We want our own agricultural spraying drone. Our dealers' customers are growers and contractors with wet or steep ground that a tractor can't work, and they want a 30 litre tank they can fill at the field's edge and empty in one flight. Flow has to reach at least 14 litres a minute. The same machine must spray fine drops for fungicide and coarse ones for weedkiller, with no parts to swap. It must keep flying for 5 minutes with the tank full and still have a fifth of the charge left, and pull at least 1.8 times its full weight for gusts and climbing out.

Two people load it into a pickup, so keep it under 35 kg empty, battery included, and under 1.3 m wide when packed. Ready to fly, it may span 3.2 m at most, because it takes off from farm tracks. It must take the smart pack our dealers already charge: 48 V, 20 Ah, 6.7 kg, 136 mm wide and 257 mm high, with a body 189 mm deep and a plug under a nose at the front. Expect chemicals, dust, hosing down every evening and hard landings: count on twice the full weight coming down on two feet.

Plan for 3,000 a year. I'd like to build it for €4,500, battery included. We're sprayer makers, at home in light metal and plastics. We have no composites shop, and our one welder can spare about 20 hours a week for this.

The designer's answer:

**What 60 kg in the air asks for**

Thirty litres weigh 30 kg. I allow 30 kg for the empty craft with its pack, so it takes off at 60 kg, or 589 N. The pack is given, so endurance is a question of power: a fifth held back leaves 16 Ah, and 5 minutes from that allows 192 A.

The load cases are full thrust on each arm and 2 g on everything that carries the tank. A hard landing puts 60 × 9.81 × 2 / 2 = 589 N on each of two feet; I use 600 N.

**Four large propellers**

Eight rotors would survive a dead motor, but they double the motors, controllers and blades. The €4,500 aim decides for four, at 147 N each in hover.

Propellers of 1,092 mm need about 7 N m at 2,100 rpm, which is 1.54 kW at the shaft and about 41 A a rotor after losses. With 11 A for pumps, atomizers and electronics, the craft draws 175 A and hovers for 16 / 175 h = 5.5 minutes. Propellers of 800 mm would need 1,092 / 800 times the rotor power, about 235 A in all, and last 4.1 minutes. Propellers of 1,300 mm with the same 130 mm between tips would span 3.3 m. Mine span 2.82 m.

At 3,000 rpm each rotor lifts 296 N for 14 N m. The motor is wound for 80 rpm/V, or 0.119 N m/A, so the controller's 118 A limit gives 14.1 N m. That leaves no reserve, but 1.8 times full weight needs only 265 N and 12.5 N m. The motor is rated at 8 N m, with 15 N m at peak. It drives directly, and two 6002 bearings carry the thrust.

**Arms that fold sideways**

The arms must fold to fit the pickup. If they folded downwards, they would hit the ground: 523 mm of arm lies beyond the fold, which is only 459 mm up. I turn them about an upright pin instead. Thrust then bends the joint across the fold, with 300 N × 454 mm = 136 N m at the pin. The 8 mm steel pin takes this moment through two bushes, whose middles are 27.8 mm apart, with 136 / 0.0278 = 4.9 kN on each. The pin itself bends to about 530 MPa, under half the yield of its 12.9 steel. A half-round saddle stands 0.8 mm clear of the outer half and limits how far the joint can bend. The latch only keeps the arm from swinging out. Both halves and the latch are forged in 7075.

Front arms fold back and rear arms forward, and the rear ones clip onto the front ones. With the blades swung 20° aside, the outermost tip lies about 560 mm from the middle.

The arms are 38 × 2 mm tubes. They bend most where the inner tube leaves its corner block: 300 N × 644 mm over 1,935 mm³ is 100 MPa, against about 240 MPa yield for 6061-T6. At the outer tube's upper and lower rivet holes, 60 MPa rises about threefold to 180, so fatigue there has to be worked out. Carbon tubes of the same size would save about 0.7 kg over the four arms. By my estimate the craft is already within its mass limit, so the price aim keeps aluminium.

**A tank wrapped round the battery**

The rails stand 162 mm apart inside. A tank hung between them would need to be about 560 mm deep for 30 litres, and the rails are only 428 mm above the ground. So the tank lies across the craft, 646 mm wide, with a well for the pack and a sump in front. Its wing floors slope 26° towards the middle.

Full, its liquid is centred 43 mm ahead of the rotors' middle. That is 12.7 N m, which the front pair trims with about 10 N more and the rear pair with 10 N less.

Rotomoulding suits 3,000 HDPE tanks a year, because its tools are cheaper than blow moulds. It asks for an even wall, here 3 mm, and rounded edges. Threaded inserts go into blind pockets, so they don't pierce the wall.

**Drops from fine to coarse**

A pressure nozzle's drops depend on its orifice, so the range would mean swapping nozzles. A spinning disc changes drop size with speed. I hang one 56 mm disc under each rear rotor, on a stalk that folds up. Each has its own pump, estimated at 8 L/min.

Full flow at full speed is too much for the disc's motor. Bringing 0.133 kg/s to the rim at 16,000 rpm takes 0.133 × 1,675 × 0.028² = 0.175 N m, and the motor is rated at 0.09 N m. At full flow it can hold about 8,200 rpm, and at full speed about 4 L/min. The brief asks for fine drops and for 14 L/min, but not for both at once. For the finest drops the autopilot must therefore hold the pair to 8 L/min, read from the flow meter. That still empties the tank in 30 / 8 = 3.75 minutes, within one flight.

**Frames within one welder's week**

Sixty craft a week leave 20 minutes of welding for each. Only the lower frame is welded: four bars, four leg sockets and the battery's stirrup. The upper frame is bonded and bolted. Its rails are 20 × 50 × 2 mm box tubes in forked corner blocks, with steel sleeves so that bolts don't crush the walls.

The corner blocks are sawn from extrusions, which keeps their section constant from top to bottom; the arms' 1.5° rise is bored in afterwards. The rear cross member is die-cast, because it combines a ribbed panel, screw bosses and slanted ends.

The legs are 30 × 1.5 mm tubes leaning 26.5°. A 600 N landing gives 600 × sin 26.5° × 349 mm = 93 N m at the socket's mouth, or 102 MPa.

**Blades from a mould**

Without a composites shop, the blades are moulded in PA6-GF30, in one shot. Their roots are ribbed and open from below, which avoids thick sections. I estimate a pull of 4.2 kN at 3,000 rpm. A 12 mm steel bush in the 12 mm high eye spreads it to 29 MPa; the bare 8 mm bolt would press with 44 MPa. The hubs teeter on pins, against rubber pads, and the blades fold.

**Keeping spray out**

Controllers sit on the arms in the downwash, under finned die-cast lids. They and the two central boards are closed with foam gaskets, and each lead passes a rubber seal. Power leads run inside the arms, and so do the 8 mm spray hoses in the rear ones.

I buy the stators, magnets, bearings, small motors, pump driver, flow meter, radars, camera and antennas.

**Building and servicing it**

The upper frame comes first, then arms, motors, controllers and atomizers. The lower frame, tank, pumps and legs are built as one unit and clamped to four hangers by levers. Sensors and boards follow, then leads and hoses, lids and covers, the battery, and the propellers last.

The pack lifts straight out after two turn-buttons are opened. To take off the tank unit, the spray hoses and one lead must also come off. That lead ends under the hub's screwed cover, so this is a workshop job.

**Check against the brief**

- 30 litres: to be tested by filling; the shape is drawn with some air above that.
- 14 L/min: to be tested; estimated at 16.
- Fine and coarse drops with no swaps: disc speed and drop sizes are to be tested, fine at 8 L/min and coarse at full flow. Fine drops at full flow are out of reach, but the brief doesn't ask for them.
- 5 minutes with a fifth left: 5.5 calculated, to be tested.
- 1.8 times full weight: 4 × 296 / 589 = 2.0 with a fresh pack. Peak speed needs 3,000 / 80 + 118 × 0.045 = 42.8 V at the motor, which a low pack may not hold. The craft then draws about 430 A, and the pack's maker has to say whether it gives that, and at what voltage. To be tested.
- 35 kg empty: estimated at 30, to be weighed.
- 1.3 m packed: missed. With the blades placed as above it is about 1.12 m, but no lock holds the rotors there. If the rear rotors turn on the road, their blades reach about 870 mm from the middle, or 1.74 m across. Every arm needs a blade holder that comes off for flight. Its shape has to be worked out round the folded blades, because a plain strap to the arm would pull the rear ones towards the front hubs.
- 3.2 m span: met, 2.82 m.
- The dealers' pack: size met; its 136 mm pass between rails 162 mm apart, and its 189 mm fit a 193 mm gap. Plug and data are to be checked on a real pack.
- Hard landing: the leg tubes hold, at 102 of 240 MPa. Heat about halves that yield at the welds, so these and the tank's mounts at 2 g have to be worked out. Welds and feet are to be drop-tested.
- Chemicals, dust and hosing: to be tested. The motors are open, so their varnish and bearing seals must be specified first.
- 3,000 a year with 20 welding hours a week: to be tried on the first frames.
- €4,500: not costed, which must be done before release. Four rotors, aluminium arms and the rotomoulded tank serve it.

Two weak spots remain. A failed rotor brings the craft down, and the moulded blade roots need fatigue tests before anyone flies near people. The autopilot must therefore hold the craft within mapped limits, at most 10 m up and at no more than 8 m/s. When a rotor fails, it must have the controllers brake the other three, beginning within 0.15 s. I estimate 0.028 kg m² a rotor. Merely switched off at 3,000 rpm, it would run on for 0.028 × 314 / 14 = 0.63 s' worth of full thrust. With 14 N m of braking besides the air's drag it stands still after another 0.5 s, and its fading thrust counts as 0.14 s at full. That makes 0.3 s in all, in which the three can add 3 × 296 / 30 × 0.3 = 8.9 m/s to an empty craft. If that throws it forward and up at 45°, it flies on at 8 + 6.3 = 14.3 m/s for 2.2 s. With 3 m covered in those 0.3 s, it lands about 35 m away. The limits keep 50 m from people, roads and houses, which leaves the edges there unsprayed. Whether growers can use it that way is still to be asked. The crew isn't on the map, so after filling the tank it must stand 50 m back before take-off. The other 15 m are for bouncing and rolling. Whether they suffice on steep ground, and whether the motors stop in time, is to be tested before release.

The blade holders and the autopilot's settings aren't in the model that follows yet, and they hold up its release.

design.py (build123d, millimetres) builds the pieces and their assembly, and ends with product, the parts list, where each made piece names the folder of its shop programs. Part 1 of 5:

FILE: design.py
"""Four-rotor crop-spraying drone with a 30 litre tank. +x is its right, +y its nose."""
from collections import defaultdict, namedtuple
from functools import cache
from math import acos, atan2, cos, degrees, hypot, pi, radians, sin, sqrt, tan

from build123d import *


BOTH = (1, -1)
PITCH = {3: 0.5, 4: 0.7, 5: 0.8, 6: 1, 8: 1, 12: 1}  # ISO metric; M8 and M12 are fine threads
GASKET, GASKET_T, SEAL_LIP, SEAL_SQUEEZE = 2, 3, 1.5, 0.5  # foam as fitted and as cut; lead seals of 30 Shore A
WIRE_HOLE, LEAD_SEAT, CAN_HOLE, COAX_HOLE = 5.1, 3.7, 2.4, 1.6  # in the seals, a little under the leads' sizes
CLEAR = {3: 3.4, 4: 4.5, 5: 5.5, 6: 6.6}  # ISO 273 medium
RIVET_HOLE, TAPPING_PILOT = 4.1, 2.8  # for 4 mm blind rivets and 3.5 mm tapping screws
ARM_GRIP, TRAY_GRIP, LONG_GRIP = 6.9, 5.4, 10
DRAFT, CAST_DRAFT, FORGE_DRAFT, SEAT_DRAFT, SHUT_OFF = 1, 1.5, 3, 0.6, 4
BOARD = 1.6

# Upper frame
CORNER_X, CORNER_Y, RAIL_Z = 91, 175, 453
RAIL_W, RAIL_H, RAIL_WALL = 20, 50, 2
FORK_FROM, FORK_TO, FORK_HALF, FORK_PLAY = 36, 66, 14, 0.1
FORK_BOLT, FORK_BOLT_Z, FORK_HOLE = 51, 16, 6.2
RAIL_HALF, CROSS_HALF = CORNER_Y - FORK_FROM, CORNER_X - FORK_FROM
BLOCK_IN, BLOCK_OUT, BLOCK_HALF, BLOCK_RIVET = -26, 38, 23.5, 26
BEAM_HALF, BEAM_RIM, BEAM_WEB, BEAM_RECESS, BEAM_PLAIN, APRON_W, APRON_H = 68, 4, 3, 6, 35, 96, 18  # the rear cross member
TONGUE_TO, BEAM_SCREWS, BEAM_SCREW_Z = 72, (25, 36), 17.5
PORTS = ((5, -27), (-26, 5))  # screw ports of a corner block
PLATE, ANTENNA_STUD = 3, 7.5
HANDLE_H, HANDLE_W, HANDLE_BOLT, HANDLE_SOLE, GRIP_STEP = 100, 24, 103, 4, 2
BUSHING_X, BUSHING_D = 12, 20  # cable ways through the front cross member
GUIDE_Y, GUIDE_SCREWS, GUIDE_WALL, GUIDE_L, GUIDE_LEAD = 15, ((6, 19), (-17, -19)), 2.5, 50, 25  # off the pack's middle, so that it goes in one way only
CATCH_AT, CATCH_HUB, CATCH_W, CATCH_REACH, CATCH_TAIL, CATCH_PLAY = -10, 31, 21, 29, 24, 0.8  # the battery's turn-buttons
CRUSH_D, CRUSH_WALL, CRUSH_HOLE = 8, 0.9, 8.3  # sleeves that keep bolts from crushing the box tubes
HANGER_Y, HANGER_W, HANGER_T, HANGER_FROM, HANGER_TO, HANGER_RIVETS = 85, 16, 8, 401, 462, (437, 454)
SHOE_L, SHOE_T, SHOE_LOW, SHOE_TOP, SHOE_TOE, LEVER_Z, LEVER_L = 24, 12, 375, 419, 8, 410, 30

# Arm: x runs along the tube from the corner
ARM_ANGLE, DIHEDRAL, ARM = 40, 1.5, 682
TUBE_D, TUBE_WALL, SEAT_D, WAY_D = 38, 2, 38.2, 33
TUBE_BORE = TUBE_D - 2 * TUBE_WALL
LEAD_IN, LEAD_IN_ANGLE = 2, 30  # at the mouth of each tube seat
ROOT, FOLD, FOLD_RANGE = -20, 228, 136
REAR_STOWED, BLADES_ASIDE = 124, 20  # a rear arm is stowed alongside the front one, and clipped to its tube
ARM_CLIP, ARM_CLIP_W, ARM_CLIP_T, JAW_AT, JAW_RISE, JAW_THROAT, JAW_RANGE = 644, 16, 3, (63, 0), 3.9, 35, 4.5
CLIP_FOOT, CLIP_FOOT_W, CLIP_WEB, TUBE_DRAIN = 52, 22, 2.6, 634
INNER_START, INNER_SEAT, INNER_MOUTH, INNER_RIVET, SADDLE_END = -63, -18, -12, -46, 57
OUTER_MOUTH, OUTER_SEAT, OUTER_RIVET, OUTER_END = 11, 16, 63.5, 70
SLEEVE_R, SADDLE_R, PAD = 23, 26.5, 23.5
PIN_Y, PIN_D, CHEEK_IN, CHEEK_OUT, CHEEK_FROM, CHEEK_R = 26, 8, 20.5, 25, 14, 4.5
KNUCKLE, BUSH_D, BUSH_FLANGE = 19.4, 10, 1
LATCH_X, LATCH_Y, LATCH_Z, LATCH_PIN, LATCH_W, LATCH_TONGUE, LATCH_RANGE = 46, 13, 28, 4, 22, 13, 25
CATCH_Y, CATCH_Z, LUG_GAP, HOOK_DEPTH, HOOK_RAMP = -16, 31, 14, 5.5, 0.3  # the hook bears above its pin, so load draws it shut
RAMP_TOP, RAMP_FOOT, LATCH_HUB, HEEL_Y, HEEL_R = 50, 27, 14.9, 29, 1.5
SADDLE_IN, SETTING_X, SETTING_Y = SLEEVE_R + 0.8, 35, 31  # a set screw in the saddle is the open stop, and takes up the latch's play
SPRING_WIRE, SPRING_D, SPRING_COILS, SPRING_FITTED, SPRING_FREE = 0.9, 7, 8, 19, 23.5
SPRING_Y, SPRING_FROM, SPRING_SEAT, SPRING_SPIGOT = 22.5, 11, 8, 2.5  # a well and a spigot keep both ends of the spring

# Motor mount and what hangs on it: x from the rotor's axis
MOUNT_IN, MOUNT_SEAT, MOUNT_OUT, MOUNT_LOW, MOUNT_RIVETS = -30, 28, 32, -31, (-21, -7, 7, 21)
NECK_D, FLANGE_Z, MOTOR_Z, SPIGOT = 46, 58, 64, 4
FOOT_CIRCLE, FOOT_ANGLES = 60, (68, 112, 248, 292)
LUG_X, LUG_Z, LUG_R, LUG_T, LUG_HOLE, LUG_SCREW = 6, -57, 11, 7, 12, 17
CAP_L, CAP_SCREW_Y, CAP_SCREW_Z = 37, 8, 26
BUMPER_T, BUMPER_RECESS = 18, 1.5

# Motor
CAN_D, CAN_LOW, RING_TOP, BELL_TOP, RING_BORE = 118, 62, 95, 103, 113
STATOR_D, IRON_LOW, IRON_TOP, CARRIER_Z, POST_D, SLOTS, POLES = 105, 70, 92, 78, 38, 24, 28
LEAD_R, LEAD_Z = 42, 55  # where the phase leads leave their sleeve
BASE_D, BASE_TOP, BASE_BOSS, BASE_LIP = 71, 95, 73, 28
SHAFT_D, BEARING_D, BEARING_W, BEARINGS_Z = 15, 32, 9, (65, 84)  # 6002 bearings
CLIP_GROOVE, CLIP_W = 33.7, 1.3  # DIN 472 for a 32 bore
HUB_LOW, SPACER = BEARINGS_Z[1] + BEARING_W, BEARINGS_Z[1] - BEARINGS_Z[0] - BEARING_W
HEAD_D, HEAD_H, SHAFT_LOW, SHAFT_TAP = 20, 2, 65.5, 14
BELL_BORE, BEARING_SEAT = SHAFT_D + 0.03, BEARING_D - 0.02  # a bonded seat, and N7
INNER_SPACER, OUTER_SPACER = (15.2, 19), (28, 31.8)  # bore and outside

# Propeller
PROP_D, BLADE_Z, BLADE_PIVOT, CONE, BLADE_RANGE, TEETER_RANGE = 1092, 131, 38, 3, 92, 11
ROOT_R, ROOT_T, SHIM, WAVE_GAP = 17, 12, 0.5, 0.7
PIN_SLEEVE, BUSH_PRESS = (PIN_D + 0.03, 12), 0.08  # steel sleeves on the blade bolts and the teeter pin: bore and outside
TEETER_BORE, TEETER_BUSH_L, TEETER_PLAY = 14, 11, 0.4
ROCKER_W, ROCKER_LOW, ROCKER_TOP, ROCKER_WEB, JAW_FROM, JAW_LOW = 25, -13.5, 16, 19.5, 29, -18
BOLT_SEAT = 2.5  # the blade bolt's shoulder is sunk in the lower jaw, so its thread bears no shear
FORK_LEAD_X, FORK_LEAD_R = 36, 13.6  # a chamfer under the upper jaw leads the wave spring in
YOKE_L, YOKE_W, YOKE_H, YOKE_SOLE, YOKE_SLOPE, YOKE_SCREW = 50, 41, 41, 5, 18, (17, 7.5)
YOKE_GAP, TEETER_PIN = ROCKER_W + 2 * BUSH_FLANGE + TEETER_PLAY, 40  # the nut clamps the cheeks onto the sleeve
DAMPER = (24, 22, 10)
# A rotor lifts 147 N at 2,100 rpm and 7 N m, and 296 N at 3,000 rpm and 14 N m
# Rows: distance from the pivot, leading edge, chord, pitch, thickness
BLADE = [(7, 14, 28, 0, 11), (17, 14, 28, 0, 11), (28, 14.5, 30, 1, 10.6), (50, 18, 45, 10, 7.4), (80, 26, 72, 17, 6), (118, 29, 84, 19, 6.1), (180, 28, 80, 17.5, 5.9),
         (260, 25, 70, 14, 5.5), (340, 21, 58, 11.5, 4.7), (420, 16, 46, 10, 3.7), (478, 11, 36, 9, 2.8), (PROP_D / 2 - BLADE_PIVOT, 4, 22, 8.5, 2)]
BLADE_RIB, BLADE_RIBS, FLUTE_SKIN = 3.6, (0.05, 0.34, 0.63, 0.92), (3.4, 3.4, 3.6, 4, 6.4)  # ribs by shares of the chord, skin row by row: eye and shank are cored out

# Speed controller: x from its middle
ESC, ESC_L, ESC_W, ESC_RIM, ESC_WALL, ESC_TOP, ESC_SEAL = 545, 136, 56, 41, 2.2, 53, 2
ESC_LEGS, ESC_TABS, ESC_TAB_Z, ESC_LEG_T = (-55, 35), (-40, 15, 57), 35, 3
ESC_WAY, ESC_WAY_D, ESC_WAY_BORE, ESC_FLOOR = -51, 26, 23, TUBE_D / 2 + ESC_WALL
ESC_BOARD, ESC_BOARD_X, ESC_BOARD_Z, ESC_POSTS = (102, 50), 13, ESC_FLOOR + 2.5, (47, 20)
FET_ROWS, FET_H, THERMAL_PAD, PAD_FITTED = (15, 26), 0.7, (22, 48, 2), 1.4  # x from the board's middle
TERMINAL_H, TERMINAL_PIN, LUG, LUG_WIRE = 7, 3.2, 1, 3.5  # a ring lug's thickness, and the height of its wire
SUPPLY_TERMINALS, PHASE_TERMINALS = [(-37, s * 6.5) for s in BOTH], [(37.5, y) for y in (12, 0, -12)]
LID_Z = ESC_RIM + ESC_SEAL

# Atomizer: depths under the stalk's pivot
STALK_LEAN, STALK_RANGE, STALK_WALL, SHOULDER, EYE_Y = 11, 102, 2.2, 16, 7.5
STALK = [(19, SHOULDER), (19, 34), (15, 48), (14, 110), (14, 128), (17, 142), (19, 156), (18.5, 198)]
STALK_SCREWS, STALK_SEAT = [(s * x, z) for x, z in ((10.5, 28), (8, 92), (9.5, 142)) for s in BOTH], 3
STALK_VENTS, STALK_VENT = (-8, 0, 8), (3.6, 162, 184)  # across; width, from, to
DISC_SPRING = (6.2, 12.5, 0.8)  # as fitted; a pair holds the stalk with 2 N m
SPINNER_D, SPINNER_TOP, SPINNER_FACE, SPINNER_SCREW, SPINDLE_D, SPINDLE_FLAT = 30, 150, 195, 8, 5, 2
SPINNER_LUGS = (33, 4)  # they key the motor in the shells
COLLAR_D, COLLAR_TOP, COLLAR_END, INLET, INLET_Y, VALVE_STUD = 32, 198, 231, 214, 18, 8
DISC_D, DISC_HUB, DISC_LOW, VANES = 56, 233, 241, 24
BUFFER, BUFFER_X, CLIP_AT, HOSE_Y, HOSE_D, VALVE_TOP = 186, 34.5, 120, 27, 8, 24
LEAD_WINDOW = (9, 9.5, 26)  # in each shoulder, under the pivot: width, from the seam, and down to

# Lower frame and legs
BAR, BAR_WALL, BAR_HALF, BAR_Y, BAR_Z, SIDE_BAR_H, SIDE_BAR_Z = 40, 2, 112, 150, 392, 25, 385
LEG_TOP, LEG_LEAN, LEG_TURN = (90, BAR_Y, BAR_Z - BAR / 2), 26.5, 47
LEG_D, LEG_WALL, LEG_FROM, LEG_TO = 30, 1.5, 11, 390
SOCKET_D, SOCKET_WALL, SOCKET_L, SOCKET_BOLT = 35, 2.3, 50, 34
TEE, TEE_BOLT, TEE_BRANCH, TEE_PAD, BRACE_D, BRACE_WALL, BRACE_END = 231, 24, 40, 19, 20, 2, 21
FOOT, FOOT_D, FOOT_H, FOOT_SLEEVE, FOOT_BOLT, FOOT_PAD = 399, 67, 30, 318, 332, 19.5
FOOT_BORE = LEG_D - 0.7  # the rubber is stretched over the leg

# Tank and liquid system
TANK_X, TANK_Y, TANK_END, TANK_WAIST, TANK_TOP, TANK_FLOOR, TANK_WALL = 323, 148, 76, 230, 337, 157, 3
SLOPE, SADDLE_RISE, SADDLE_L, SADDLE_SCREW = 26, 14, 56, 26
HUMP, WELL_X, WELL_Y, WELL_Z, WELL_DRAFT, TANK_BLEND = 368, 68, 92, 272, 1, 3
SUMP_X, SUMP_Y, SUMP_TOP, SUMP_LOW, SUMP_BACK, SUMP_PARTING = 98, 234, 350, 58, 44, 140
SUMP_NOSE, SUMP_NOSE_Z = 298, 286  # its front leans out along the terrain radar's beam, and leaves air over the 30 litres
FILLER_X, FILLER_D, FILLER_TOP, FILLER_BORE, FILLER_LIP = 248, 126, 367, 108, 5
FILLER_PITCH, THREAD_Z, THREAD_DEPTH, THREAD_ANGLE, THREAD_CREST, THREAD_PLAY = 5, 354.5, 2, 60, 1.4, 0.5
LID_LUGS, LUG_ANGLE = 6, 30  # the cap's thread is broken into lugs
LID_BORE = FILLER_D + 2 * THREAD_PLAY
LID_THREAD = LID_BORE + 2 * THREAD_DEPTH
LID_D, LID_H, LID_WALL, LID_SEAL, VENT_D = 166, 22.3, 2.5, 2.8, 16
DRAIN_Z, DRAIN_D, PROBE_Y, PROBE_D, COCK_Y = 84, 24, 170, 16, 125
INSERT_D, INSERT_L, POCKET_D, POCKET_L = 10, 10, 9.92, 12  # inserts are heat-set in blind pockets of the unbroken wall
BREATHER_X, TANK_BUSH, BUSH_SQUEEZE = 118, 2, 0.5
TANK_LUG_SIDE, TANK_LUG_T, TANK_LUG_L, TANK_LUG_SCREWS = 25, 3, 44, ((17, 14), (17, -14))
PUMP_X, PUMP_Y, PUMP_Z, PUMP_SQUARE, PUMP_BOLTS, PUMP_H = 44, -56, 131, 42, 31, 30
CHAMBER_D, CHAMBER_LOW, PORT_Z, NIPPLE, SEAL_D, SEAL_H = 32, 10.5, 20, 36, 14, 5
PUMP_PILOT, PILOT_H, PILOT_SEAT = 22, 4.5, 3.5  # the motor's pilot centres the body
PUMP_VANES, VANE_ROOT, VANE_NECK, VANE_BEAD, VANE_BEND = 8, 3.3, 2, 3.4, 0.35  # five vanes seal between the ports, 0.35 bar each
CAM_RISE, CAM_D, IMPELLER_D, IMPELLER_HEX = 1.2, 36, 14, 9  # each pump gives 8 L/min at 4,000 rpm
END_SQUEEZE, HUB_END_PLAY = 0.1, 0.1  # at floor and cover the impeller's rubber seals, and its hub runs clear
BRACKET_T, BRACKET_SCREW, COVER_T, RING_GROOVE = 2, (20, 29), 2, 0.9
METER_Z, METER_PORT, METER_SCREW, DRIVER_Z, DRIVER_SCREW = 252, 60, 30, 197, 38

# Battery and avionics
PACK_X, PACK_BACK, PACK_FRONT, PACK_LOW, PACK_SHOULDER, PACK_TOP = 65, -105, 84, 276, 505, 533
HEAD_X, HEAD_PANEL, PACK_BUFFER = 50, (28, 484, 521), (44, 58, 529)  # the panel's half width, bottom and top; a buffer's sides and top
PACK_VENTS = ((14, 318, 5, 6), (28, 336, 3, 3), (40, 342, 3, 7))  # a column's x, lowest z, count and diameter
PACK_NOSE, PANEL_T, PANEL_LOW, PANEL_MOUTH, PACK_LIFT = 489, 3, 400, 20, 240
CRADLE_T, CRADLE_Y, CRADLE_L, CRADLE_PLAY, CRADLE_TIP, CRADLE_WINDOW = 2, -5, 90, 0.4, 95, 50
RUNNER_X, RUNNER_BOLT, RUNNER_W, RUNNER_WALL = 54, 12, 16, 2.5
DECK_Z, POST, GEL_POST = RAIL_Z - RAIL_H / 2, 8, 12
BOARD_TOP, COVER_Z = DECK_Z + POST + BOARD, DECK_Z + GASKET
HUB_Y, HUB_BOARD, HUB_POSTS, TERMINAL_X, TERMINAL_PITCH = 122, (74, 56), (33, 24), 19, 13
PLUG, PLUG_TOP, PLUG_BLADE, PLUG_FLOAT, PLUG_FLANGE = (22, 26), 486, (14, 18, 23), 1.5, (28, 34)
HUB_COVER, HUB_EARS = (84, 63, 54), ((48, 92, 0), (-48, 92, 180), (0, 159, 90))  # an ear: x, y and its heading
SOCKET_RESTS = [(0, HUB_Y + s * 14.5) for s in BOTH]  # they take the push of the battery's plug
PILOT_Y, PILOT_BOARD, PILOT_POSTS = 240, (96, 60), (43, 25)
NOSE_BACK, NOSE_FRONT, NOSE_EARS = 194, 298, ((72, 206, 0), (-72, 206, 180), (30, 304, 90), (-30, 304, 90))
RADAR_Y, RADAR_Z, RADAR_D, RADAR_W = 354, 436, 80, 120
RADAR_BACK, RADAR_SCREW, CAMERA_Y, CAMERA_SCREW, CAMERA_FLANGE, CAMERA_LEAD = 294, (46, 305), 366, 21, 3, 8
CAMERA_Z = RADAR_Z - RADAR_D / 2 - 1
TERRAIN_Y, TERRAIN_Z, TERRAIN_SCREW = 330, 369, 8  # the sump lies 24 degrees off its beam's axis
RIB_X, RIB_T, RIB_H, RIB_SCREWS = CORNER_X + PORTS[1][0], 8, 18, (150, 250, 292)  # they put the deck's first mode above the blades' 100 Hz
DECK_WAYS, DECK_VENT, GROMMET_D = ((-20, 282), (20, 282), (0, 282)), (38, 282), 9
Drilled = namedtuple("Drilled", "at along d depth how", defaults=["drill"])
X, Y, Z = Vector(1, 0, 0), Vector(0, 1, 0), Vector(0, 0, 1)
BASE = (Align.CENTER, Align.CENTER, Align.MIN)


def polar(r, angle, about=(0, 0)):
    return about[0] + r * cos(radians(angle)), about[1] + r * sin(radians(angle))


def turned(points, angle, about=(0, 0)):
    c, s = cos(radians(angle)), sin(radians(angle))
    return [(about[0] + u * c - v * s, about[1] + u * s + v * c, *r) for u, v, *r in points]


def oblong(u0, u1, v0, v1, r=0):
    return [(u0, v0, r), (u1, v0, r), (u1, v1, r), (u0, v1, r)]


def centred(w, h, r=0):
    return oblong(-w / 2, w / 2, -h / 2, h / 2, r)


def mirrored(half):
    return half + [(-u, v, *r) for u, v, *r in half[::-1]]


def four(u, v):
    return [(a * u, b * v) for a in BOTH for b in BOTH]


def level(z):
    return Plane.XY.offset(z)


def flank(y):
    return Plane.XZ.offset(-y)


def across(x):
    return Plane.YZ.offset(x)


def anticlockwise(points):
    points = [(*p, 0)[:3] for p in points]
    return points if sum(a[0] * b[1] - a[1] * b[0] for a, b in zip(points, points[1:] + points[:1])) > 0 else points[::-1]


def inset(points, by):
    """The same corners, with every side moved inward."""
    points, moved = anticlockwise(points), []
    for before, (u, v, r), after in zip(points[-1:] + points[:-1], points, points[1:] + points[:1]):
        a, b = (Vector(u, v) - Vector(before[:2])).normalized(), (Vector(after[:2]) - Vector(u, v)).normalized()
        shift = Z.cross(a + b) * (by / (1 + a.dot(b)))
        moved.append((u + shift.X, v + shift.Y, r and max(r - by if a.cross(b).Z > 0 else r + by, r / 2)))
    return moved


def outline(points, plane=Plane.XY):
    """A sketch through corners (u, v) or (u, v, radius)."""
    points = anticlockwise(points)
    with BuildSketch(plane) as sketch:
        Polygon(*[p[:2] for p in points], align=None)
        for radius in {r for _, _, r in points if r > 0}:
            fillet([c for c in sketch.vertices() if any(r == radius and hypot(c.X - u, c.Y - v) < 1e-4 for u, v, r in points)], radius)
    return sketch.sketch


def drafted(points, up, down=0, draft=DRAFT, plane=Plane.XY):
    """An outline drawn up and down from its plane, with draft both ways."""
    with BuildPart() as body:
        loft([outline(inset(points, abs(z) * tan(radians(draft))), plane.offset(z)) for z in sorted({-down, 0, up})], ruled=True)
    return body.part


def pad(points, up, down=0, draft=DRAFT, plane=Plane.XY, mode=Mode.ADD):
    add(drafted(points, up, down, draft, plane), mode=mode)


def rod(start, way, d, length, draft=0, mode=Mode.ADD):
    """A round boss or hole from a point along a direction; draft narrows it."""
    plane = Plane(start, z_dir=way)
    add(Solid.make_cone(d / 2, d / 2 - length * tan(radians(draft)), length, plane) if draft else Solid.make_cylinder(d / 2, length, plane), mode=mode)


def spin(profile, mode=Mode.ADD):
    """Revolves (radius, z) about z."""
    revolve(outline(profile, Plane.XZ), Axis.Z, mode=mode)


def ring(bore, outside, z0, z1, mode=Mode.ADD):
    spin(oblong(bore / 2, outside / 2, z0, z1), mode)


def drill(holes):
    add([Solid.make_cylinder(hole.d / 2, hole.depth, Plane(hole.at, z_dir=hole.along)) for hole in holes], mode=Mode.SUBTRACT)


def lead_in(mouth, way):
    rod(Vector(mouth) - way, way, SEAT_D + 2 * (LEAD_IN + 1) * tan(radians(LEAD_IN_ANGLE)), LEAD_IN + 2, LEAD_IN_ANGLE, Mode.SUBTRACT)


def box_tube(w, h, wall, half, plane):
    extrude(outline(centred(w, h, 1), plane), half, both=True)
    extrude(outline(centred(w - 2 * wall, h - 2 * wall), plane), half, both=True, mode=Mode.SUBTRACT)


def facing(at, way):
    return Plane(at, z_dir=way).location


LEG_UP = Vector(*polar(-sin(radians(LEG_LEAN)), LEG_TURN), cos(radians(LEG_LEAN)))  # of the front right leg
KNEE = Vector(LEG_TOP) - LEG_UP * TEE
BRACE_ANGLE = degrees(acos(-LEG_UP.Y))
TEE_TURN = LEG_UP.cross(Y).get_angle(Z.cross(LEG_UP) * -1)
FOOT_SCREWS = [polar(FOOT_CIRCLE / 2, a) for a in FOOT_ANGLES]


# Upper frame

RAIL_BOLTS = four(CORNER_Y - FORK_BOLT, FORK_BOLT_Z)
CROSS_BOLTS = four(CORNER_X - FORK_BOLT, FORK_BOLT_Z)


def sleeved(at, along, through, d=CLEAR[5]):
    """A bolt's hole through a box tube, opened in the near wall for its sleeve."""
    return [Drilled(at, along, d, through), Drilled(at, along, CRUSH_HOLE, RAIL_WALL)]


def make_crush_sleeve(length):
    with BuildPart() as sleeve:
        ring(CRUSH_D - 2 * CRUSH_WALL, CRUSH_D, -length, 0)
    return sleeve.part


def rail_holes(side):
    bolts = [hole for y, z in RAIL_BOLTS for hole in sleeved((side * RAIL_W / 2, y, z), X * -side, RAIL_W, FORK_HOLE)]
    bolts += [Drilled((side * RAIL_W / 2, s * HANGER_Y, z - RAIL_Z), X * -side, RIVET_HOLE, RAIL_WALL) for s in BOTH for z in HANGER_RIVETS]
    bolts += [hole for y in (HANDLE_BOLT, CATCH_AT, -HANDLE_BOLT) for hole in sleeved((0, y, RAIL_H / 2), -Z, RAIL_H)]
    return bolts + [Drilled((-side * RAIL_W / 2, GUIDE_Y - side * u, v), X * side, TAPPING_PILOT, RAIL_WALL) for u, v in GUIDE_SCREWS]


def make_rail(side):
    with BuildPart() as rail:
        box_tube(RAIL_W, RAIL_H, RAIL_WALL, RAIL_HALF, Plane.XZ)
        drill(rail_holes(side))
    return rail.part


CROSS_MEMBER_HOLES = [*(hole for x, z in CROSS_BOLTS for hole in sleeved((x, RAIL_W / 2, z), -Y, RAIL_W, FORK_HOLE)),
                      *(Drilled((s * BUSHING_X, RAIL_W / 2, 0), -Y, BUSHING_D, RAIL_W) for s in BOTH)]


def make_front_cross_member():
    with BuildPart() as member:
        box_tube(RAIL_W, RAIL_H, RAIL_WALL, CROSS_HALF, Plane.YZ)
        drill(CROSS_MEMBER_HOLES)
    return member.part


def block_flank(v):
    """A point of a corner block's inboard flank, which runs along the arm."""
    c, s = polar(1, ARM_ANGLE)
    return (v * c - BLOCK_HALF) / s, v


FORK_GAP = RAIL_W / 2 + FORK_PLAY
BEAM_DEPTH = FORK_HALF + FORK_GAP
BEAM_HOLES = [Drilled((x, y, BEAM_DEPTH), -Z, 5, 10, "blind tap") for u in BEAM_SCREWS for x, y in four(u, BEAM_SCREW_Z)]


def beam_plan(wall):
    """What lies between the rear blocks' flanks, less a wall."""
    with BuildPart() as plan:
        half = [(CORNER_X + block_flank(FORK_HALF - z)[0] - wall / sin(radians(ARM_ANGLE)), z) for z in (-2, BEAM_DEPTH + 2)]
        extrude(outline(mirrored(half), Plane.XZ), RAIL_H, both=True)
    return plan.part


def beam_pocket(face, floor, end_wall):
    with BuildPart() as pocket:
        high = RAIL_H - 2 * BEAM_RIM
        pad(centred(2 * BEAM_HALF + 20, high), max(floor - face, 0), max(face - floor, 0), 2, level(face))
        add(beam_plan(end_wall), mode=Mode.INTERSECT)
        fillet([edge for edge in pocket.edges() if abs(edge.center().Z - face) > 0.1], 1)
    return pocket.part


@cache
def cast_rear_cross_member():
    """A recessed panel, braced by a cross of ribs at each end; y is up, and z runs forward from its rear face."""
    floor, bay = BEAM_RECESS + BEAM_WEB, (BEAM_HALF - BEAM_RIM - BEAM_PLAIN, RAIL_H - 2 * BEAM_RIM)
    with BuildPart() as beam:
        pad(centred(2 * BEAM_HALF, RAIL_H), BEAM_DEPTH, draft=CAST_DRAFT)
        add([beam_pocket(0, BEAM_RECESS, BEAM_RIM), beam_pocket(BEAM_DEPTH, floor, -2)], mode=Mode.SUBTRACT)
        for s in BOTH:
            ribs = [turned(centred(hypot(*bay) + 1, BEAM_WEB), k * degrees(atan2(bay[1], bay[0])), (s * (BEAM_PLAIN + bay[0] / 2), 0)) for k in BOTH]
            for rib in (*ribs, turned(centred(BEAM_WEB, bay[1] + 2), 0, (s * BEAM_PLAIN, 0))):
                pad(rib, 0, BEAM_RECESS - 0.5, 3, level(BEAM_RECESS + 0.5))
        for sx, sy in four(1, 1):
            boss = oblong(sx * (BEAM_SCREWS[0] - 5.5), sx * (BEAM_SCREWS[1] + 5.5), sy * (BEAM_SCREW_Z - 5.5), sy * (BEAM_SCREW_Z + 6.5), 3)
            pad(boss, BEAM_DEPTH - floor + 0.5, draft=CAST_DRAFT, plane=level(floor - 0.5))
        add(beam_plan(FORK_PLAY), mode=Mode.INTERSECT)
        pad(mirrored([(APRON_W / 2 + 4, 1 - RAIL_H / 2), (APRON_W / 2, -RAIL_H / 2 - APRON_H, 5)]), BEAM_WEB, draft=CAST_DRAFT)
        for hole in BEAM_HOLES:
            rod(hole.at, hole.along, 3.8, hole.depth + 2, CAST_DRAFT, Mode.SUBTRACT)
    return beam.part


def make_rear_cross_member():
    with BuildPart() as beam:
        add(cast_rear_cross_member())
        drill(BEAM_HOLES)
        tap_drill_ends(BEAM_HOLES)
    return beam.part


def corner_section(hand, rear):
    """The extruded outline and its void: a fork for the rail, and a fork for the front cross member or a tongue for the rear one."""
    fork = [(-FORK_HALF, -FORK_TO, 0.5), (-FORK_GAP, -FORK_TO, 0.5), (-FORK_GAP, -FORK_FROM, 0), (FORK_GAP, -FORK_FROM, 0), (FORK_GAP, -FORK_TO, 0.5), (FORK_HALF, -FORK_TO, 0.5)]
    tongue = [(*block_flank(-FORK_GAP), 0), (-TONGUE_TO, -FORK_GAP, 0.5), (-TONGUE_TO, -FORK_HALF, 0.5)]
    inboard = tongue if rear else [(*block_flank(FORK_HALF), 0.5), *[(v, u, r) for u, v, r in fork[::-1]]]
    c, s = polar(1, ARM_ANGLE)
    rim = [(-FORK_HALF, (BLOCK_IN + FORK_HALF * c) / s, 0.5), *fork, (FORK_HALF, (FORK_HALF * s - BLOCK_HALF) / c, 0.5),
           *turned([(BLOCK_OUT, -BLOCK_HALF, 0.5), (BLOCK_OUT, BLOCK_HALF, 0.5)], ARM_ANGLE), *inboard, ((BLOCK_IN + FORK_HALF * s) / c, -FORK_HALF, 0.5)]
    void = turned(oblong(BLOCK_IN + 13, BLOCK_OUT - 8, 7 - BLOCK_HALF, BLOCK_HALF - 7, 3), ARM_ANGLE)
    return [[(hand * u, v, r) for u, v, r in corners] for corners in (rim, void)]


def corner_axis(hand):
    return Rot(0, 0, 90 - hand * (90 - ARM_ANGLE)) * Rot(0, -DIHEDRAL, 0)


def corner_holes(hand, rear):
    arm = Plane(corner_axis(hand))
    fork = [Drilled((-hand * FORK_BOLT, FORK_HALF, s * FORK_BOLT_Z), -Y, FORK_HOLE, 2 * FORK_HALF) for s in BOTH]
    tongue = [Drilled((hand * (x - CORNER_X), -FORK_HALF, s * BEAM_SCREW_Z), Y, CLEAR[5], FORK_HALF - FORK_GAP) for x in BEAM_SCREWS for s in BOTH]
    return [*(Drilled((FORK_HALF, -FORK_BOLT, s * FORK_BOLT_Z), -X, FORK_HOLE, 2 * FORK_HALF) for s in BOTH), *(tongue if rear else fork),
            *(Drilled(arm.from_local_coords((BLOCK_RIVET, s * BLOCK_HALF, 0)), arm.y_dir * -s, RIVET_HOLE, 5) for s in BOTH),
            *(Drilled((hand * u, v, s * RAIL_H / 2), Z * -s, 4, 11, "blind tap") for u, v in PORTS for s in BOTH)]


def tap_drill_ends(holes):
    """Under a blind thread, the tap drill goes three pitches on."""
    for hole in holes:
        if hole.how == "blind tap":
            core, depth = hole.d - PITCH[hole.d], hole.depth + 3 * PITCH[hole.d]
            rod(hole.at, hole.along, core, depth, mode=Mode.SUBTRACT)


def make_corner_block(hand, rear=False):
    rim, void = corner_section(hand, rear)
    along = Plane(corner_axis(hand)).x_dir
    with BuildPart() as block:
        extrude(outline(rim), RAIL_H / 2, both=True)
        extrude(outline(void), RAIL_H / 2, both=True, mode=Mode.SUBTRACT)
        rod(along * ROOT, along, SEAT_D, BLOCK_OUT - ROOT + 2, mode=Mode.SUBTRACT)
        lead_in(along * BLOCK_OUT, -along)
        rod(along * ROOT, -along, TUBE_BORE, ROOT - BLOCK_IN + 2, mode=Mode.SUBTRACT)
        drill(corner_holes(hand, rear))
        tap_drill_ends(corner_holes(hand, rear))
    return block.part


CORNER_PLATE = [(-FORK_HALF, -FORK_FROM, 2), (FORK_HALF, -FORK_FROM, 2), (FORK_HALF, -18, 2),
                *turned([(BLOCK_OUT, -BLOCK_HALF, 3), (BLOCK_OUT, BLOCK_HALF, 3)], ARM_ANGLE), (-19, FORK_HALF, 2), (-FORK_FROM, FORK_HALF, 2), (-FORK_FROM, -FORK_HALF, 2)]
ANTENNA_HOLE = [Drilled((0, 0, PLATE), -Z, 8, PLATE, "tap")]


def make_corner_plate():
    with BuildPart() as plate:
        extrude(outline(CORNER_PLATE), PLATE)
        with Locations(*PORTS):
            Hole(CLEAR[4] / 2)
        drill(ANTENNA_HOLE)
    return plate.part


def make_handle():
    """A hoop, ribbed and open on its inner side."""
    hoop = mirrored([(88, HANDLE_H - 22, 10), (92, 30, 20), (84, 0, 1), (136, 0, 1), (134, 40, 30), (110, HANDLE_H, 22), (76, HANDLE_H, 2), (73, HANDLE_H - GRIP_STEP, 2)][::-1])
    cells = [[(87.5, HANDLE_SOLE, 2), (133, HANDLE_SOLE, 2), (132, 24, 2), (93, 24, 2)], [(93.5, 26, 2), (132, 26, 2), (131, 40, 3), (127.5, 50, 2), (93, 50, 2)],
             [(93, 52, 2), (126.5, 52, 2), (120, 68, 2), (91.5, 68, 2)], [(91, 70, 2), (119, 70, 2), (108, 97, 18), (76, 97, 2), (76, 81, 2), (89, 81, 7)],
             *(oblong(u, u + 23, HANDLE_H - 19, HANDLE_H - GRIP_STEP - 3, 2) for u in (1, 26, 51))]
    pockets = [drafted([(s * u, v, r) for u, v, r in cell], HANDLE_W - 3, draft=SEAT_DRAFT) for cell in cells for s in BOTH]
    with BuildPart() as handle:
        pad(hoop, HANDLE_W, draft=SEAT_DRAFT)
        fillet(handle.edges().group_by(Axis.Z)[-1], 0.7)
        add([pocket.fillet(1.5, pocket.edges().group_by(Axis.Z)[-1]) for pocket in pockets], mode=Mode.SUBTRACT)
        drill(HANDLE_HOLES)
    return handle.part


HANDLE_HOLES = [Drilled((s * HANDLE_BOLT, 0, HANDLE_W / 2), Y, CLEAR[5], HANDLE_SOLE + 1) for s in BOTH]
HANGER_HOLES = [Drilled((HANGER_T / 2, 0, 0), -X, 6, HANGER_T, "tap"), *(Drilled((HANGER_T / 2, 0, z - LEVER_Z), -X, RIVET_HOLE, HANGER_T) for z in HANGER_RIVETS)]
HANGER_CORNER, BAR_TOP = 2, SIDE_BAR_Z + SIDE_BAR_H / 2
LUG_REBATE = HUMP + 1.3 + TANK_LUG_SIDE
SHOE = [(u, z - LEVER_Z, r) for u, z, r in (
    (TANK_LUG_T, SHOE_LOW, 1), (SHOE_T, SHOE_LOW, 4), (SHOE_T, SHOE_TOP, 1.5), (HANGER_T + 1, SHOE_TOP, 0.5), (HANGER_T, SHOE_TOP - 2.5, 2), (HANGER_T, HANGER_FROM, 0),
    (-SHOE_TOE, HANGER_FROM, 2), (-SHOE_TOE, BAR_TOP, 0.5), (0, BAR_TOP, 0.5), (0, LUG_REBATE, 0.5), (TANK_LUG_T, LUG_REBATE, 0.5))]
SHOE_HOLES = [Drilled((SHOE_T, 0, 0), -X, CLEAR[6], SHOE_T - HANGER_T), Drilled((SHOE_T, 0, SIDE_BAR_Z - LEVER_Z), -X, CLEAR[5], SHOE_T - TANK_LUG_T)]


def make_hanger():
    """A post on the rail's outer face; the clamping lever's axis is x."""
    with BuildPart() as hanger:
        extrude(outline(centred(HANGER_T, HANGER_W, HANGER_CORNER), level(HANGER_FROM - LEVER_Z)), HANGER_TO - HANGER_FROM)
        drill(HANGER_HOLES)
    return hanger.part


def make_hanger_shoe():
    """Its toe lies on the side bar; the hanger stands on its step, and is clamped to its cheek."""
    with BuildPart() as shoe:
        extrude(outline(SHOE, Plane.XZ), SHOE_L / 2, both=True)
        drill(SHOE_HOLES)
    return shoe.part


GUIDE_H = CORNER_X - RAIL_W / 2 - PACK_X - 0.3
GUIDE_TUNNEL = mirrored([(10.5, 0), (7.5, GUIDE_H - GUIDE_WALL)])


def make_battery_guide():
    """Bridges the cables on the rail; its tapered top finds the slot in the pack's side"""
    with BuildPart() as guide:
        extrude(outline(mirrored([(25, 0), (24.9, GUIDE_WALL), (12.5, GUIDE_WALL, 1), (9.5, GUIDE_H, 2)]), Plane.YZ), 26, both=True)
        pad(mirrored([(GUIDE_L / 2, -30), (GUIDE_L / 2, 0, 10), (GUIDE_L / 2 - 30 * tan(radians(GUIDE_LEAD)), 30)]), GUIDE_H + 1, mode=Mode.INTERSECT)
        extrude(outline(GUIDE_TUNNEL, Plane.YZ), 26, both=True, mode=Mode.SUBTRACT)
        with Locations(*GUIDE_SCREWS):
            Hole(CLEAR[4] / 2)
    return guide.part


CATCH_LOW, CATCH_PLAN = PACK_SHOULDER + CATCH_PLAY - RAIL_Z - RAIL_H / 2, oblong(-CATCH_TAIL, CATCH_REACH, -CATCH_W / 2, CATCH_W / 2, 6)
CATCH_SLEEVE, CATCH_WASHER = RAIL_H - RAIL_WALL + CATCH_HUB + WAVE_GAP, (5.3, 15, 1.2)


def catch_room():
    return drafted(inset(CATCH_PLAN, 2.6), 10, draft=-DRAFT, plane=level(CATCH_HUB))


def make_battery_catch():
    """A turn-button over the pack's shoulder: lift cannot turn it, and a wave spring keeps it shut or open"""
    with BuildPart() as catch:
        pad(CATCH_PLAN, 8, plane=level(CATCH_LOW + 1.5))
        pad(CATCH_PLAN, 0, 1.5, 55, level(CATCH_LOW + 1.5))
        rod((0, 0, CATCH_LOW), -Z, 15, CATCH_LOW, SEAT_DRAFT)
        add(catch_room(), mode=Mode.SUBTRACT)
        rod((0, 0, CATCH_HUB), -Z, CRUSH_D + 0.2, CATCH_HUB, -SEAT_DRAFT, Mode.SUBTRACT)
    return catch.part


# Arms

def rivet_holes(xs, ways):
    return [Drilled(X * x + way * (TUBE_D / 2), -way, RIVET_HOLE, TUBE_WALL + 0.5) for x in xs for way in ways]


INNER_TUBE, OUTER_TUBE = (ROOT, FOLD + INNER_SEAT), (FOLD + OUTER_SEAT, ARM + MOUNT_SEAT)
INNER_TUBE_HOLES = rivet_holes((BLOCK_RIVET, FOLD + INNER_RIVET), (Y, -Y))
OUTER_TUBE_HOLES = [Drilled((ESC + ESC_WAY, 0, TUBE_D / 2), -Z, ESC_WAY_D, 10), *rivet_holes([FOLD + OUTER_RIVET], (Z, -Z)), *rivet_holes([TUBE_DRAIN], [-Z]),
                    *rivet_holes([ESC + x for x in ESC_LEGS] + [ARM + x for x in MOUNT_RIVETS], (Y, -Y))]


def make_arm_tube(ends, holes):
    with BuildPart() as tube:
        with BuildSketch(across(ends[0])):
            Circle(TUBE_D / 2)
            Circle(TUBE_D / 2 - TUBE_WALL, mode=Mode.SUBTRACT)
        extrude(amount=ends[1] - ends[0])
        drill(holes)
    return tube.part


ARM_PLUG_D, ARM_PLUG_T, ARM_PLUG_HOLES = 34.8, 5, ((6, 10.6), (-8, 11))  # at the arm's root it grips the wires and guides the hose
HOSE_PLUG_D, HOSE_PLUG_HOLES = WAY_D + 0.8, ((9, 7.7), (-9, 4))  # it shuts a rear arm's end, and grips the hose and the atomizer's lead


def make_plug(outside, holes):
    with BuildPart() as plug:
        Cylinder(outside / 2, ARM_PLUG_T, align=BASE)
        drill([Drilled((0, y, 0), Z, d, ARM_PLUG_T) for y, d in holes])
    return plug.part


def make_arm_plug():
    return make_plug(ARM_PLUG_D, ARM_PLUG_HOLES)


def make_hose_plug():
    return make_plug(HOSE_PLUG_D, HOSE_PLUG_HOLES)


SADDLE_RELIEF = [(SADDLE_END + 4, -7), (RAMP_TOP - 4, -32), (SADDLE_END + 4, -32)]  # the latch's grip swings past here


@cache
def forge_inner_fold():
    """Parted at y = 0: a sleeve, two cheeks for the pin, and the saddle with a catch rib above and below."""
    mouth = turned([(INNER_MOUTH, -70), (90, -70), (90, 30), (INNER_MOUTH, 30)], FORGE_DRAFT, (0, PIN_Y))
    with BuildPart() as cheeks:
        extrude(outline([(-40, 0), (-20, -16), (10.8, -16), (8.5, PIN_Y + 10, 9), (-12, PIN_Y + 10, 12)]), 30, both=True)
        section = [(-16, 19), (-6, 25), (0, 27), (37, 25.5), (37, 20.1), (0, 18.6), (-16, 17.8)]
        extrude([*outline(section, across(-50)).faces(), *outline([(u, -v) for u, v in section], across(-50)).faces()], 100, mode=Mode.INTERSECT)
    with BuildPart() as fold:
        revolve(outline([(INNER_START - 2, 0), (INNER_START - 2, 21.4), (-36, SLEEVE_R, 20), (-18, SADDLE_R, 20), (0, SADDLE_R), (0, 0)]), Axis.X)
        pad(oblong(-22, -6, -7, 7, 2.5), 0, PIN_Y + 7, FORGE_DRAFT, Plane.XZ)  # stop for the folded arm
        extrude(outline(mouth), 40, both=True, mode=Mode.SUBTRACT)
        saddle = [(-15, 17), (8, 17), (10, SADDLE_IN), (SADDLE_END + 2, SADDLE_IN), (SADDLE_END + 2, SADDLE_R), (-15, SADDLE_R)]
        revolve(outline(saddle, Plane.XZ), Axis.X, 180)
        pad(oblong(INNER_START - 1, SADDLE_END, -40, 40), 40, 40, FORGE_DRAFT, Plane.XZ, Mode.INTERSECT)
        add(cheeks.part)
        with BuildPart(mode=Mode.ADD):
            rib = [(LATCH_X - 9, CATCH_Z, 1.5), (RAMP_TOP, CATCH_Z, 4), (SADDLE_END, RAMP_FOOT, 1.5)]
            pad(rib + [(x, -z, r) for x, z, r in rib[::-1]], -CATCH_Y, 0, FORGE_DRAFT, Plane.XZ)
            rod((0, 0, 0), X, SADDLE_IN + SADDLE_R, SADDLE_END, mode=Mode.SUBTRACT)
        extrude(outline(SADDLE_RELIEF), 40, both=True, mode=Mode.SUBTRACT)
        rod((SETTING_X, -25, 0), -Y, 13.5, SETTING_Y - 25, 5)
        for s in BOTH:
            rod((INNER_RIVET, s * 15, 0), Y * s, 12, PAD - 15, 5)
    return fold.part


INNER_FOLD_HOLES = [Drilled((INNER_RIVET, s * PAD, 0), Y * -s, RIVET_HOLE, 6) for s in BOTH] + [Drilled((SETTING_X, -SETTING_Y, 0), Y, 6, 8, "tap")]
SPOT_D = 14


def make_inner_fold():
    with BuildPart() as fold:
        add(forge_inner_fold())
        rod((INNER_SEAT, 0, 0), -X, SEAT_D, 60, mode=Mode.SUBTRACT)
        lead_in((INNER_START - 1, 0, 0), X)
        rod((INNER_MOUTH + 4, 0, 0), -X, WAY_D, 20, mode=Mode.SUBTRACT)
        extrude(outline(oblong(INNER_MOUTH + 1, 30, -CHEEK_IN, CHEEK_IN, CHEEK_R), flank(CHEEK_FROM)), -30, mode=Mode.SUBTRACT)
        for s in BOTH:
            rod((0, PIN_Y, s * CHEEK_OUT), Z * s, SPOT_D, 5, mode=Mode.SUBTRACT)
        with Locations((0, PIN_Y)):
            Hole(PIN_D / 2)
        drill(INNER_FOLD_HOLES)
    return fold.part


HEEL_Z = SPRING_FROM + SPRING_FITTED
HEEL_STOP = turned([(HEEL_Y - HEEL_R - LATCH_Y, HEEL_Z + HEEL_R - LATCH_Z)], -LATCH_RANGE, (LATCH_Y, LATCH_Z))[0][1] - HEEL_R


@cache
def forge_outer_fold():
    """Parted at z = 0: a sleeve, the knuckle whose back stops the folded arm, and the latch's lugs with the block that stops its heel."""
    stop = turned([(-INNER_MOUTH, -20), (-INNER_MOUTH, 0)], 180 + FORGE_DRAFT - FOLD_RANGE, (0, PIN_Y))
    knuckle = [(-9, PIN_Y - 9, 8), (OUTER_MOUTH + 1, PIN_Y - 9), (OUTER_MOUTH + 1, 8), (stop[0][0], 8), *stop, (-9, stop[1][1], 9)]
    with BuildPart() as fold:
        revolve(outline([(0, 0), (0, -SLEEVE_R), (60, -SLEEVE_R, 10), (OUTER_END + 2, -21.2), (OUTER_END + 2, 0)]), Axis.X)
        pad(oblong(OUTER_MOUTH, OUTER_END + 1, -40, 40), 30, 30, FORGE_DRAFT, mode=Mode.INTERSECT)
        pad(knuckle, KNUCKLE + 0.6, KNUCKLE + 0.6, FORGE_DRAFT)
        pad(oblong(LATCH_X - LUG_GAP / 2 - 3, LATCH_X + LUG_GAP / 2 + 3, SPRING_Y - 7.2, HEEL_Y + 1.5), HEEL_STOP, HEEL_STOP, FORGE_DRAFT)
        for s in BOTH:
            with BuildPart(mode=Mode.ADD):
                extrude(outline([(LATCH_X + s * (LUG_GAP / 2 + 2.75) + u, v) for u, v in mirrored([(1.9, -38), (2.75, 0), (1.9, 38)])], Plane.XZ), -30)
                top = [(HEEL_Y - 1, 0), (HEEL_Y - 3, HEEL_STOP + 3, 5), (LATCH_Y + 5, LATCH_Z + 6.5, 5), (LATCH_Y - 6, LATCH_Z + 6.5, 5), (LATCH_Y - 9, 16)]
                extrude(outline(top + [(u, -v, *r) for u, v, *r in top[:0:-1]], Plane.YZ), 80, mode=Mode.INTERSECT)
            rod((OUTER_RIVET, 0, s * 15), Z * s, 11, PAD - 15, 5)
    return fold.part


OUTER_FOLD_HOLES = [*(Drilled((OUTER_RIVET, 0, s * PAD), Z * -s, RIVET_HOLE, 6) for s in BOTH),
                    *(Drilled((LATCH_X + 13, LATCH_Y, s * LATCH_Z), -X, LATCH_PIN, 26, "ream") for s in BOTH)]
KNUCKLE_FACE = 30

def make_outer_fold():
    with BuildPart() as fold:
        add(forge_outer_fold())
        rod((OUTER_SEAT, 0, 0), X, SEAT_D, 60, mode=Mode.SUBTRACT)
        lead_in((OUTER_END + 1, 0, 0), -X)
        rod((OUTER_MOUTH - 2, 0, 0), X, WAY_D, 20, mode=Mode.SUBTRACT)
        for s in BOTH:
            rod((0, PIN_Y, s * KNUCKLE), Z * s, KNUCKLE_FACE, 10, mode=Mode.SUBTRACT)
        with Locations((0, PIN_Y)):
            Hole(BUSH_D / 2)
        for s in BOTH:
            rod((LATCH_X, SPRING_Y, s * SPRING_FROM), Z * s, SPRING_SEAT, HEEL_STOP, mode=Mode.SUBTRACT)
        drill(OUTER_FOLD_HOLES)
    return fold.part


@cache
def forge_latch():
    """A lever that hooks over the saddle's rib and is lifted by its tip. With the arm folded, its chin rests on the sleeve."""
    seat = CATCH_Z + 0.1 + CATCH_Y * tan(radians(FORGE_DRAFT))
    back = [(-47, 0, 3), (-52, 7, 3), (-42, 15, 20), (-27, 30, 30), (-11, 40, 16), (16, 40, 14), (HEEL_Y, HEEL_Z + 5, 2), (HEEL_Y, HEEL_Z, HEEL_R)]
    belly = [(LATCH_Y + 5.5, HEEL_Z, 0.5), (LATCH_Y + 5, LATCH_Z - 5.5, 4.5), (3, SLEEVE_R + 0.4, 2), (2.5, CATCH_Z + 0.25, 2), (CATCH_Y, seat),
             (CATCH_Y - HOOK_RAMP, seat - HOOK_DEPTH, 1), (-24, 17, 20), (-34, 5, 8)]
    with BuildPart() as latch:
        pad(back + belly, LATCH_W / 2, LATCH_W / 2, FORGE_DRAFT, Plane.YZ)
        for s in BOTH:
            extrude(outline([(s * LATCH_TONGUE / 2, 1, 2), (s * LATCH_W, -4), (s * LATCH_W, 40), (s * LATCH_TONGUE / 2, 40)]), 50, mode=Mode.SUBTRACT)
            rod((0, LATCH_Y, LATCH_Z), X * s, 9.5, LATCH_HUB / 2, 5)
        rod((0, SPRING_Y, HEEL_Z + 1), -Z, SPRING_D - 2 * SPRING_WIRE - 0.2, SPRING_SPIGOT + 1, 10)
    return latch.part


LATCH_HOLE = Drilled((LATCH_HUB / 2, LATCH_Y, LATCH_Z), -X, LATCH_PIN + 0.1, LATCH_HUB, "ream")


def make_latch():
    with BuildPart() as latch:
        add(forge_latch())
        drill([LATCH_HOLE])
    return latch.part


def make_latch_spring():
    with BuildPart() as spring:
        ring(SPRING_D - 2 * SPRING_WIRE, SPRING_D, 0, SPRING_FITTED)
    return spring.part


CLIP_RIVETS, CLIP_FACE = MOUNT_RIVETS[:3], PAD + LONG_GRIP - ARM_GRIP
ARM_CLIP_HOLES = [Drilled((PAD - 0.5, s * JAW_RISE, ARM + x - ARM_CLIP), X, RIVET_HOLE, ARM_CLIP_T + 1) for x in CLIP_RIVETS for s in BOTH]  # a row for each side of the craft


def clip_seats():
    """The rooms beside the foot's two flat faces: the mount's, and that of the rivets' heads."""
    edge = CLIP_FOOT_W / 2
    return [drafted(oblong(-edge - 2, edge + 2, 3, CLIP_FOOT + 2), 0, 60, 0, across(PAD)),
            drafted(oblong(CLIP_WEB - edge, edge - CLIP_WEB, ARM_CLIP_W / 2 + 3, CLIP_FOOT + 2), 100, 0, -DRAFT, across(CLIP_FACE))]


def make_arm_clip():
    """Two jaws that snap over the folded front arm, on a foot that shares three rivets of the rear motor's mount; z runs out along the arm."""
    half, edge = ARM_CLIP_W / 2, CLIP_FOOT_W / 2
    with BuildPart() as foot:
        channel = [(PAD - 0.7, edge, 2), (PAD + 13, edge), (PAD + 13, edge - CLIP_WEB), (CLIP_FACE + 0.6, edge - CLIP_WEB, 1)]
        pad(channel + [(u, -v, *r) for u, v, *r in channel[::-1]], CLIP_FOOT, half, SEAT_DRAFT)
        extrude(outline([(PAD + 12, half), (PAD + 20, half), (PAD + 20, CLIP_FOOT), (CLIP_FACE + 1.5, CLIP_FOOT)], Plane.XZ), CLIP_FOOT_W, both=True, mode=Mode.SUBTRACT)
        add(clip_seats(), mode=Mode.SUBTRACT)
    with BuildPart() as clip:
        for s in BOTH:
            rod((*JAW_AT, 0), Z * s, TUBE_D + 2 * ARM_CLIP_T, half, SEAT_DRAFT)
        pad(turned(oblong(8, 40, -30, 30), 0, JAW_AT), ARM_CLIP_W, ARM_CLIP_W, -SEAT_DRAFT, mode=Mode.SUBTRACT)
        add(foot.part)
        for s in BOTH:
            lip = [(5, 18.7), (8.6, JAW_THROAT / 2 - 0.2, 2), (16, 20.8, 1), (14.6, 23.4, 1), (9, 20.7, 2), (5, 21.3)]
            pad(turned([(u, s * v, *r) for u, v, *r in lip], 0, JAW_AT), half, half, SEAT_DRAFT)
            web = [(PAD + 11, edge), (PAD + 13, edge), (JAW_AT[0] - 14, 7.6), (JAW_AT[0] - 14, 7.6 - CLIP_WEB), (PAD + 13, edge - CLIP_WEB), (PAD + 11, edge - CLIP_WEB)]
            pad([(u, s * v) for u, v in web], half, half, SEAT_DRAFT)
        for s in BOTH:
            rod((*JAW_AT, 0), Z * s, TUBE_D + 0.6, ARM_CLIP_W, -SEAT_DRAFT, Mode.SUBTRACT)
        drill(ARM_CLIP_HOLES)
    return clip.part


def mount_cores():
    """The die's slides: the tube's seat, and the hollow neck."""
    with BuildPart() as seat:
        revolve(outline([(MOUNT_IN, 0), (MOUNT_IN, 18.7), (MOUNT_SEAT - 0.6, 17.6), (MOUNT_SEAT - 0.6, 16.1), (MOUNT_OUT, 15.9), (MOUNT_OUT, 0)]), Axis.X)
    with BuildPart() as neck:
        rod((0, 0, MOTOR_Z), -Z, SEAT_D - 0.8, MOTOR_Z - 5, 2)
        add(seat.part, mode=Mode.SUBTRACT)
    return seat.part, neck.part


@cache
def cast_motor_mount():
    """Parted at y = 0: a sleeve, the neck with the motor's flange, a ribbed keel, and the lug for stalk or bumper."""
    stop = turned([(4, -SHOULDER), (LUG_R + 1, -SHOULDER, 1)], STALK_LEAN, (LUG_X, LUG_Z))
    heel = [(LUG_X - LUG_R + 2, stop[0][1], 7), *stop]
    keel = [(MOUNT_IN - 2, -18), (MOUNT_IN - 2, MOUNT_LOW + 1), (LUG_X - LUG_R - 1, MOUNT_LOW + 1), *heel, (LUG_X + LUG_R + 2, MOUNT_LOW + 1), (MOUNT_OUT + 2, MOUNT_LOW + 1), (MOUNT_OUT + 2, -18)]
    with BuildPart() as mount:
        rod((MOUNT_IN, 0, 0), X, 2 * SLEEVE_R - 1, MOUNT_OUT - MOUNT_IN)
        pad(keel, LUG_T / 2, LUG_T / 2, DRAFT, Plane.XZ)
        pad(oblong(MOUNT_IN - 2, MOUNT_OUT + 2, MOUNT_LOW, MOUNT_LOW + 3.6), 19, 19, CAST_DRAFT, Plane.XZ)
        for x in (MOUNT_IN + 1, 1, MOUNT_OUT - 1):
            pad(oblong(x - 2, x + 2, MOUNT_LOW + 1, -8), 18.5, 18.5, CAST_DRAFT, Plane.XZ)
        pad(oblong(MOUNT_OUT - 7, MOUNT_OUT + 2, 14, CAP_SCREW_Z + 5, 1), 13, 13, CAST_DRAFT, Plane.XZ)  # ear for the end cap
        extrude(outline(oblong(MOUNT_IN, MOUNT_OUT, -50, 50)), 100, both=True, mode=Mode.INTERSECT)
        spin([(0, -4), (20, -4), (NECK_D / 2, 4), (NECK_D / 2, MOTOR_Z), (0, MOTOR_Z)])
        pad(oblong(MOUNT_RIVETS[0] - 5, MOUNT_RIVETS[-1] + 5, -6.5, 6.5, 6), PAD, PAD, CAST_DRAFT, Plane.XZ)
        with BuildPart(mode=Mode.ADD):
            extrude(outline(mirrored([(16, -35, 6), (NECK_D / 2 + 1, 0), (16, 35, 6)]), level(MOTOR_Z)), -10)
            extrude(outline([(-40, FLANGE_Z + 0.1), (0, FLANGE_Z - 0.3), (40, FLANGE_Z + 0.1), (40, MOTOR_Z), (-40, MOTOR_Z)], Plane.YZ), 40, both=True, mode=Mode.INTERSECT)
        for core in mount_cores():
            add(core, mode=Mode.SUBTRACT)
    return mount.part


MOUNT_HOLES = [*(Drilled((x, s * PAD, 0), Y * -s, RIVET_HOLE, 6) for x in MOUNT_RIVETS for s in BOTH),
               *(Drilled((MOUNT_OUT, s * CAP_SCREW_Y, CAP_SCREW_Z), -X, 3, 7, "tap") for s in BOTH),
               Drilled((LUG_X, LUG_T / 2, LUG_Z), -Y, LUG_HOLE, LUG_T), Drilled((LUG_X, LUG_T / 2, LUG_Z + LUG_SCREW), -Y, 4, LUG_T, "tap")]


def make_motor_mount():
    with BuildPart() as mount:
        add(cast_motor_mount())
        rod((MOUNT_SEAT, 0, 0), -X, SEAT_D, 70, mode=Mode.SUBTRACT)
        lead_in((MOUNT_IN, 0, 0), X)
        rod((MOUNT_SEAT, 0, 0), X, WAY_D, 10, mode=Mode.SUBTRACT)
        rod((0, 0, MOTOR_Z), -Z, SEAT_D, SPIGOT + 1, mode=Mode.SUBTRACT)
        drill([Drilled((x, y, MOTOR_Z), -Z, CLEAR[6], 8) for x, y in FOOT_SCREWS] + MOUNT_HOLES)
    return mount.part


CAP_WALL, CAP_SLOT, CAP_GROMMET = 2, 12, 26
CAP_ROWS = [(0, 23, -23, 36, 9), (CAP_L, 18, -20, 35, 8)]  # z, half width, bottom, top, corner
CAP_RISE = (CAP_ROWS[1][2] - CAP_ROWS[0][2]) / CAP_L
CAP_FLOOR = Plane((0, CAP_ROWS[0][2] + CAP_RISE * CAP_GROMMET, CAP_GROMMET), x_dir=X, z_dir=(0, -1, CAP_RISE))


def cap_body(wall):
    with BuildPart() as body:
        loft([outline(oblong(wall - w, w - wall, low + wall, top - wall, r - wall), level(min(z, CAP_L - wall))) for z, w, low, top, r in CAP_ROWS])
        fillet(body.edges().group_by(Axis.Z)[-1], 3 - wall)
    return body.part


def make_end_cap():
    with BuildPart() as cap:
        add(cap_body(0))
        add(cap_body(CAP_WALL), mode=Mode.SUBTRACT)
        for s in BOTH:
            rod((s * CAP_SCREW_Y, CAP_SCREW_Z, 0), Z, 9, CAP_L - 1, -SEAT_DRAFT)
            rod((s * CAP_SCREW_Y, CAP_SCREW_Z, CAP_WALL), Z, 6.2, CAP_L, -SEAT_DRAFT, Mode.SUBTRACT)
            rod((s * CAP_SCREW_Y, CAP_SCREW_Z, 0), Z, CLEAR[3], CAP_WALL, mode=Mode.SUBTRACT)
        extrude(outline(mirrored([(CAP_SLOT / 2 + 0.3, -CAP_GROMMET - 2), (CAP_SLOT / 2, 0)]), CAP_FLOOR), 3, both=True, mode=Mode.SUBTRACT)  # way out for hose and lead
        rod(CAP_FLOOR.origin + CAP_FLOOR.z_dir, -CAP_FLOOR.z_dir, CAP_SLOT, 4, mode=Mode.SUBTRACT)
    return cap.part


def bumper_pocket():
    with BuildPart() as pocket:
        pad(centred(36, LUG_T + 1, 1), 0, MOUNT_LOW - LUG_Z + 32, SEAT_DRAFT, level(MOUNT_LOW - LUG_Z))
        extrude(outline(mirrored([(11, -31, 9), (19, -8), (19, 40)]), Plane.XZ), LUG_T, both=True, mode=Mode.INTERSECT)
    return pocket.part


def make_bumper():
    top = MOUNT_LOW - LUG_Z
    with BuildPart() as bumper:
        pad(mirrored([(15, -36, 13), (23, -12, 20), (22, top + 5)]), BUMPER_T / 2, BUMPER_T / 2, DRAFT, Plane.XZ)
        fillet(bumper.edges().group_by(Axis.Y)[0] + bumper.edges().group_by(Axis.Y)[-1], 3)
        split(bisect_by=level(top), keep=Keep.BOTTOM)
        add(bumper_pocket(), mode=Mode.SUBTRACT)
        for s in BOTH:
            pad(mirrored([(11.5, -31.5, 9), (18, -11, 16), (17.5, 11, 3)]), BUMPER_RECESS, BUMPER_RECESS, 20, flank(s * BUMPER_T / 2), Mode.SUBTRACT)
            rod((0, 0, 0), Y * s, LUG_HOLE, BUMPER_T, -3, Mode.SUBTRACT)
        rod((0, 0, LUG_SCREW), Y, CLEAR[4], BUMPER_T, mode=Mode.SUBTRACT)
    return bumper.part


# Seals where leads pass a wall. Each hole is slit to the seal's edge, so that a finished lead is pressed in sideways

Seal = namedtuple("Seal", "wide deep wall holes")  # its notch, and its holes by name: across, from the notch's mouth, diameter
SKIN, EAR = 2, 2.5
LUG_Z_ESC, LUG_Z_HUB = ESC_BOARD_Z + BOARD + TERMINAL_H, BOARD_TOP + TERMINAL_H
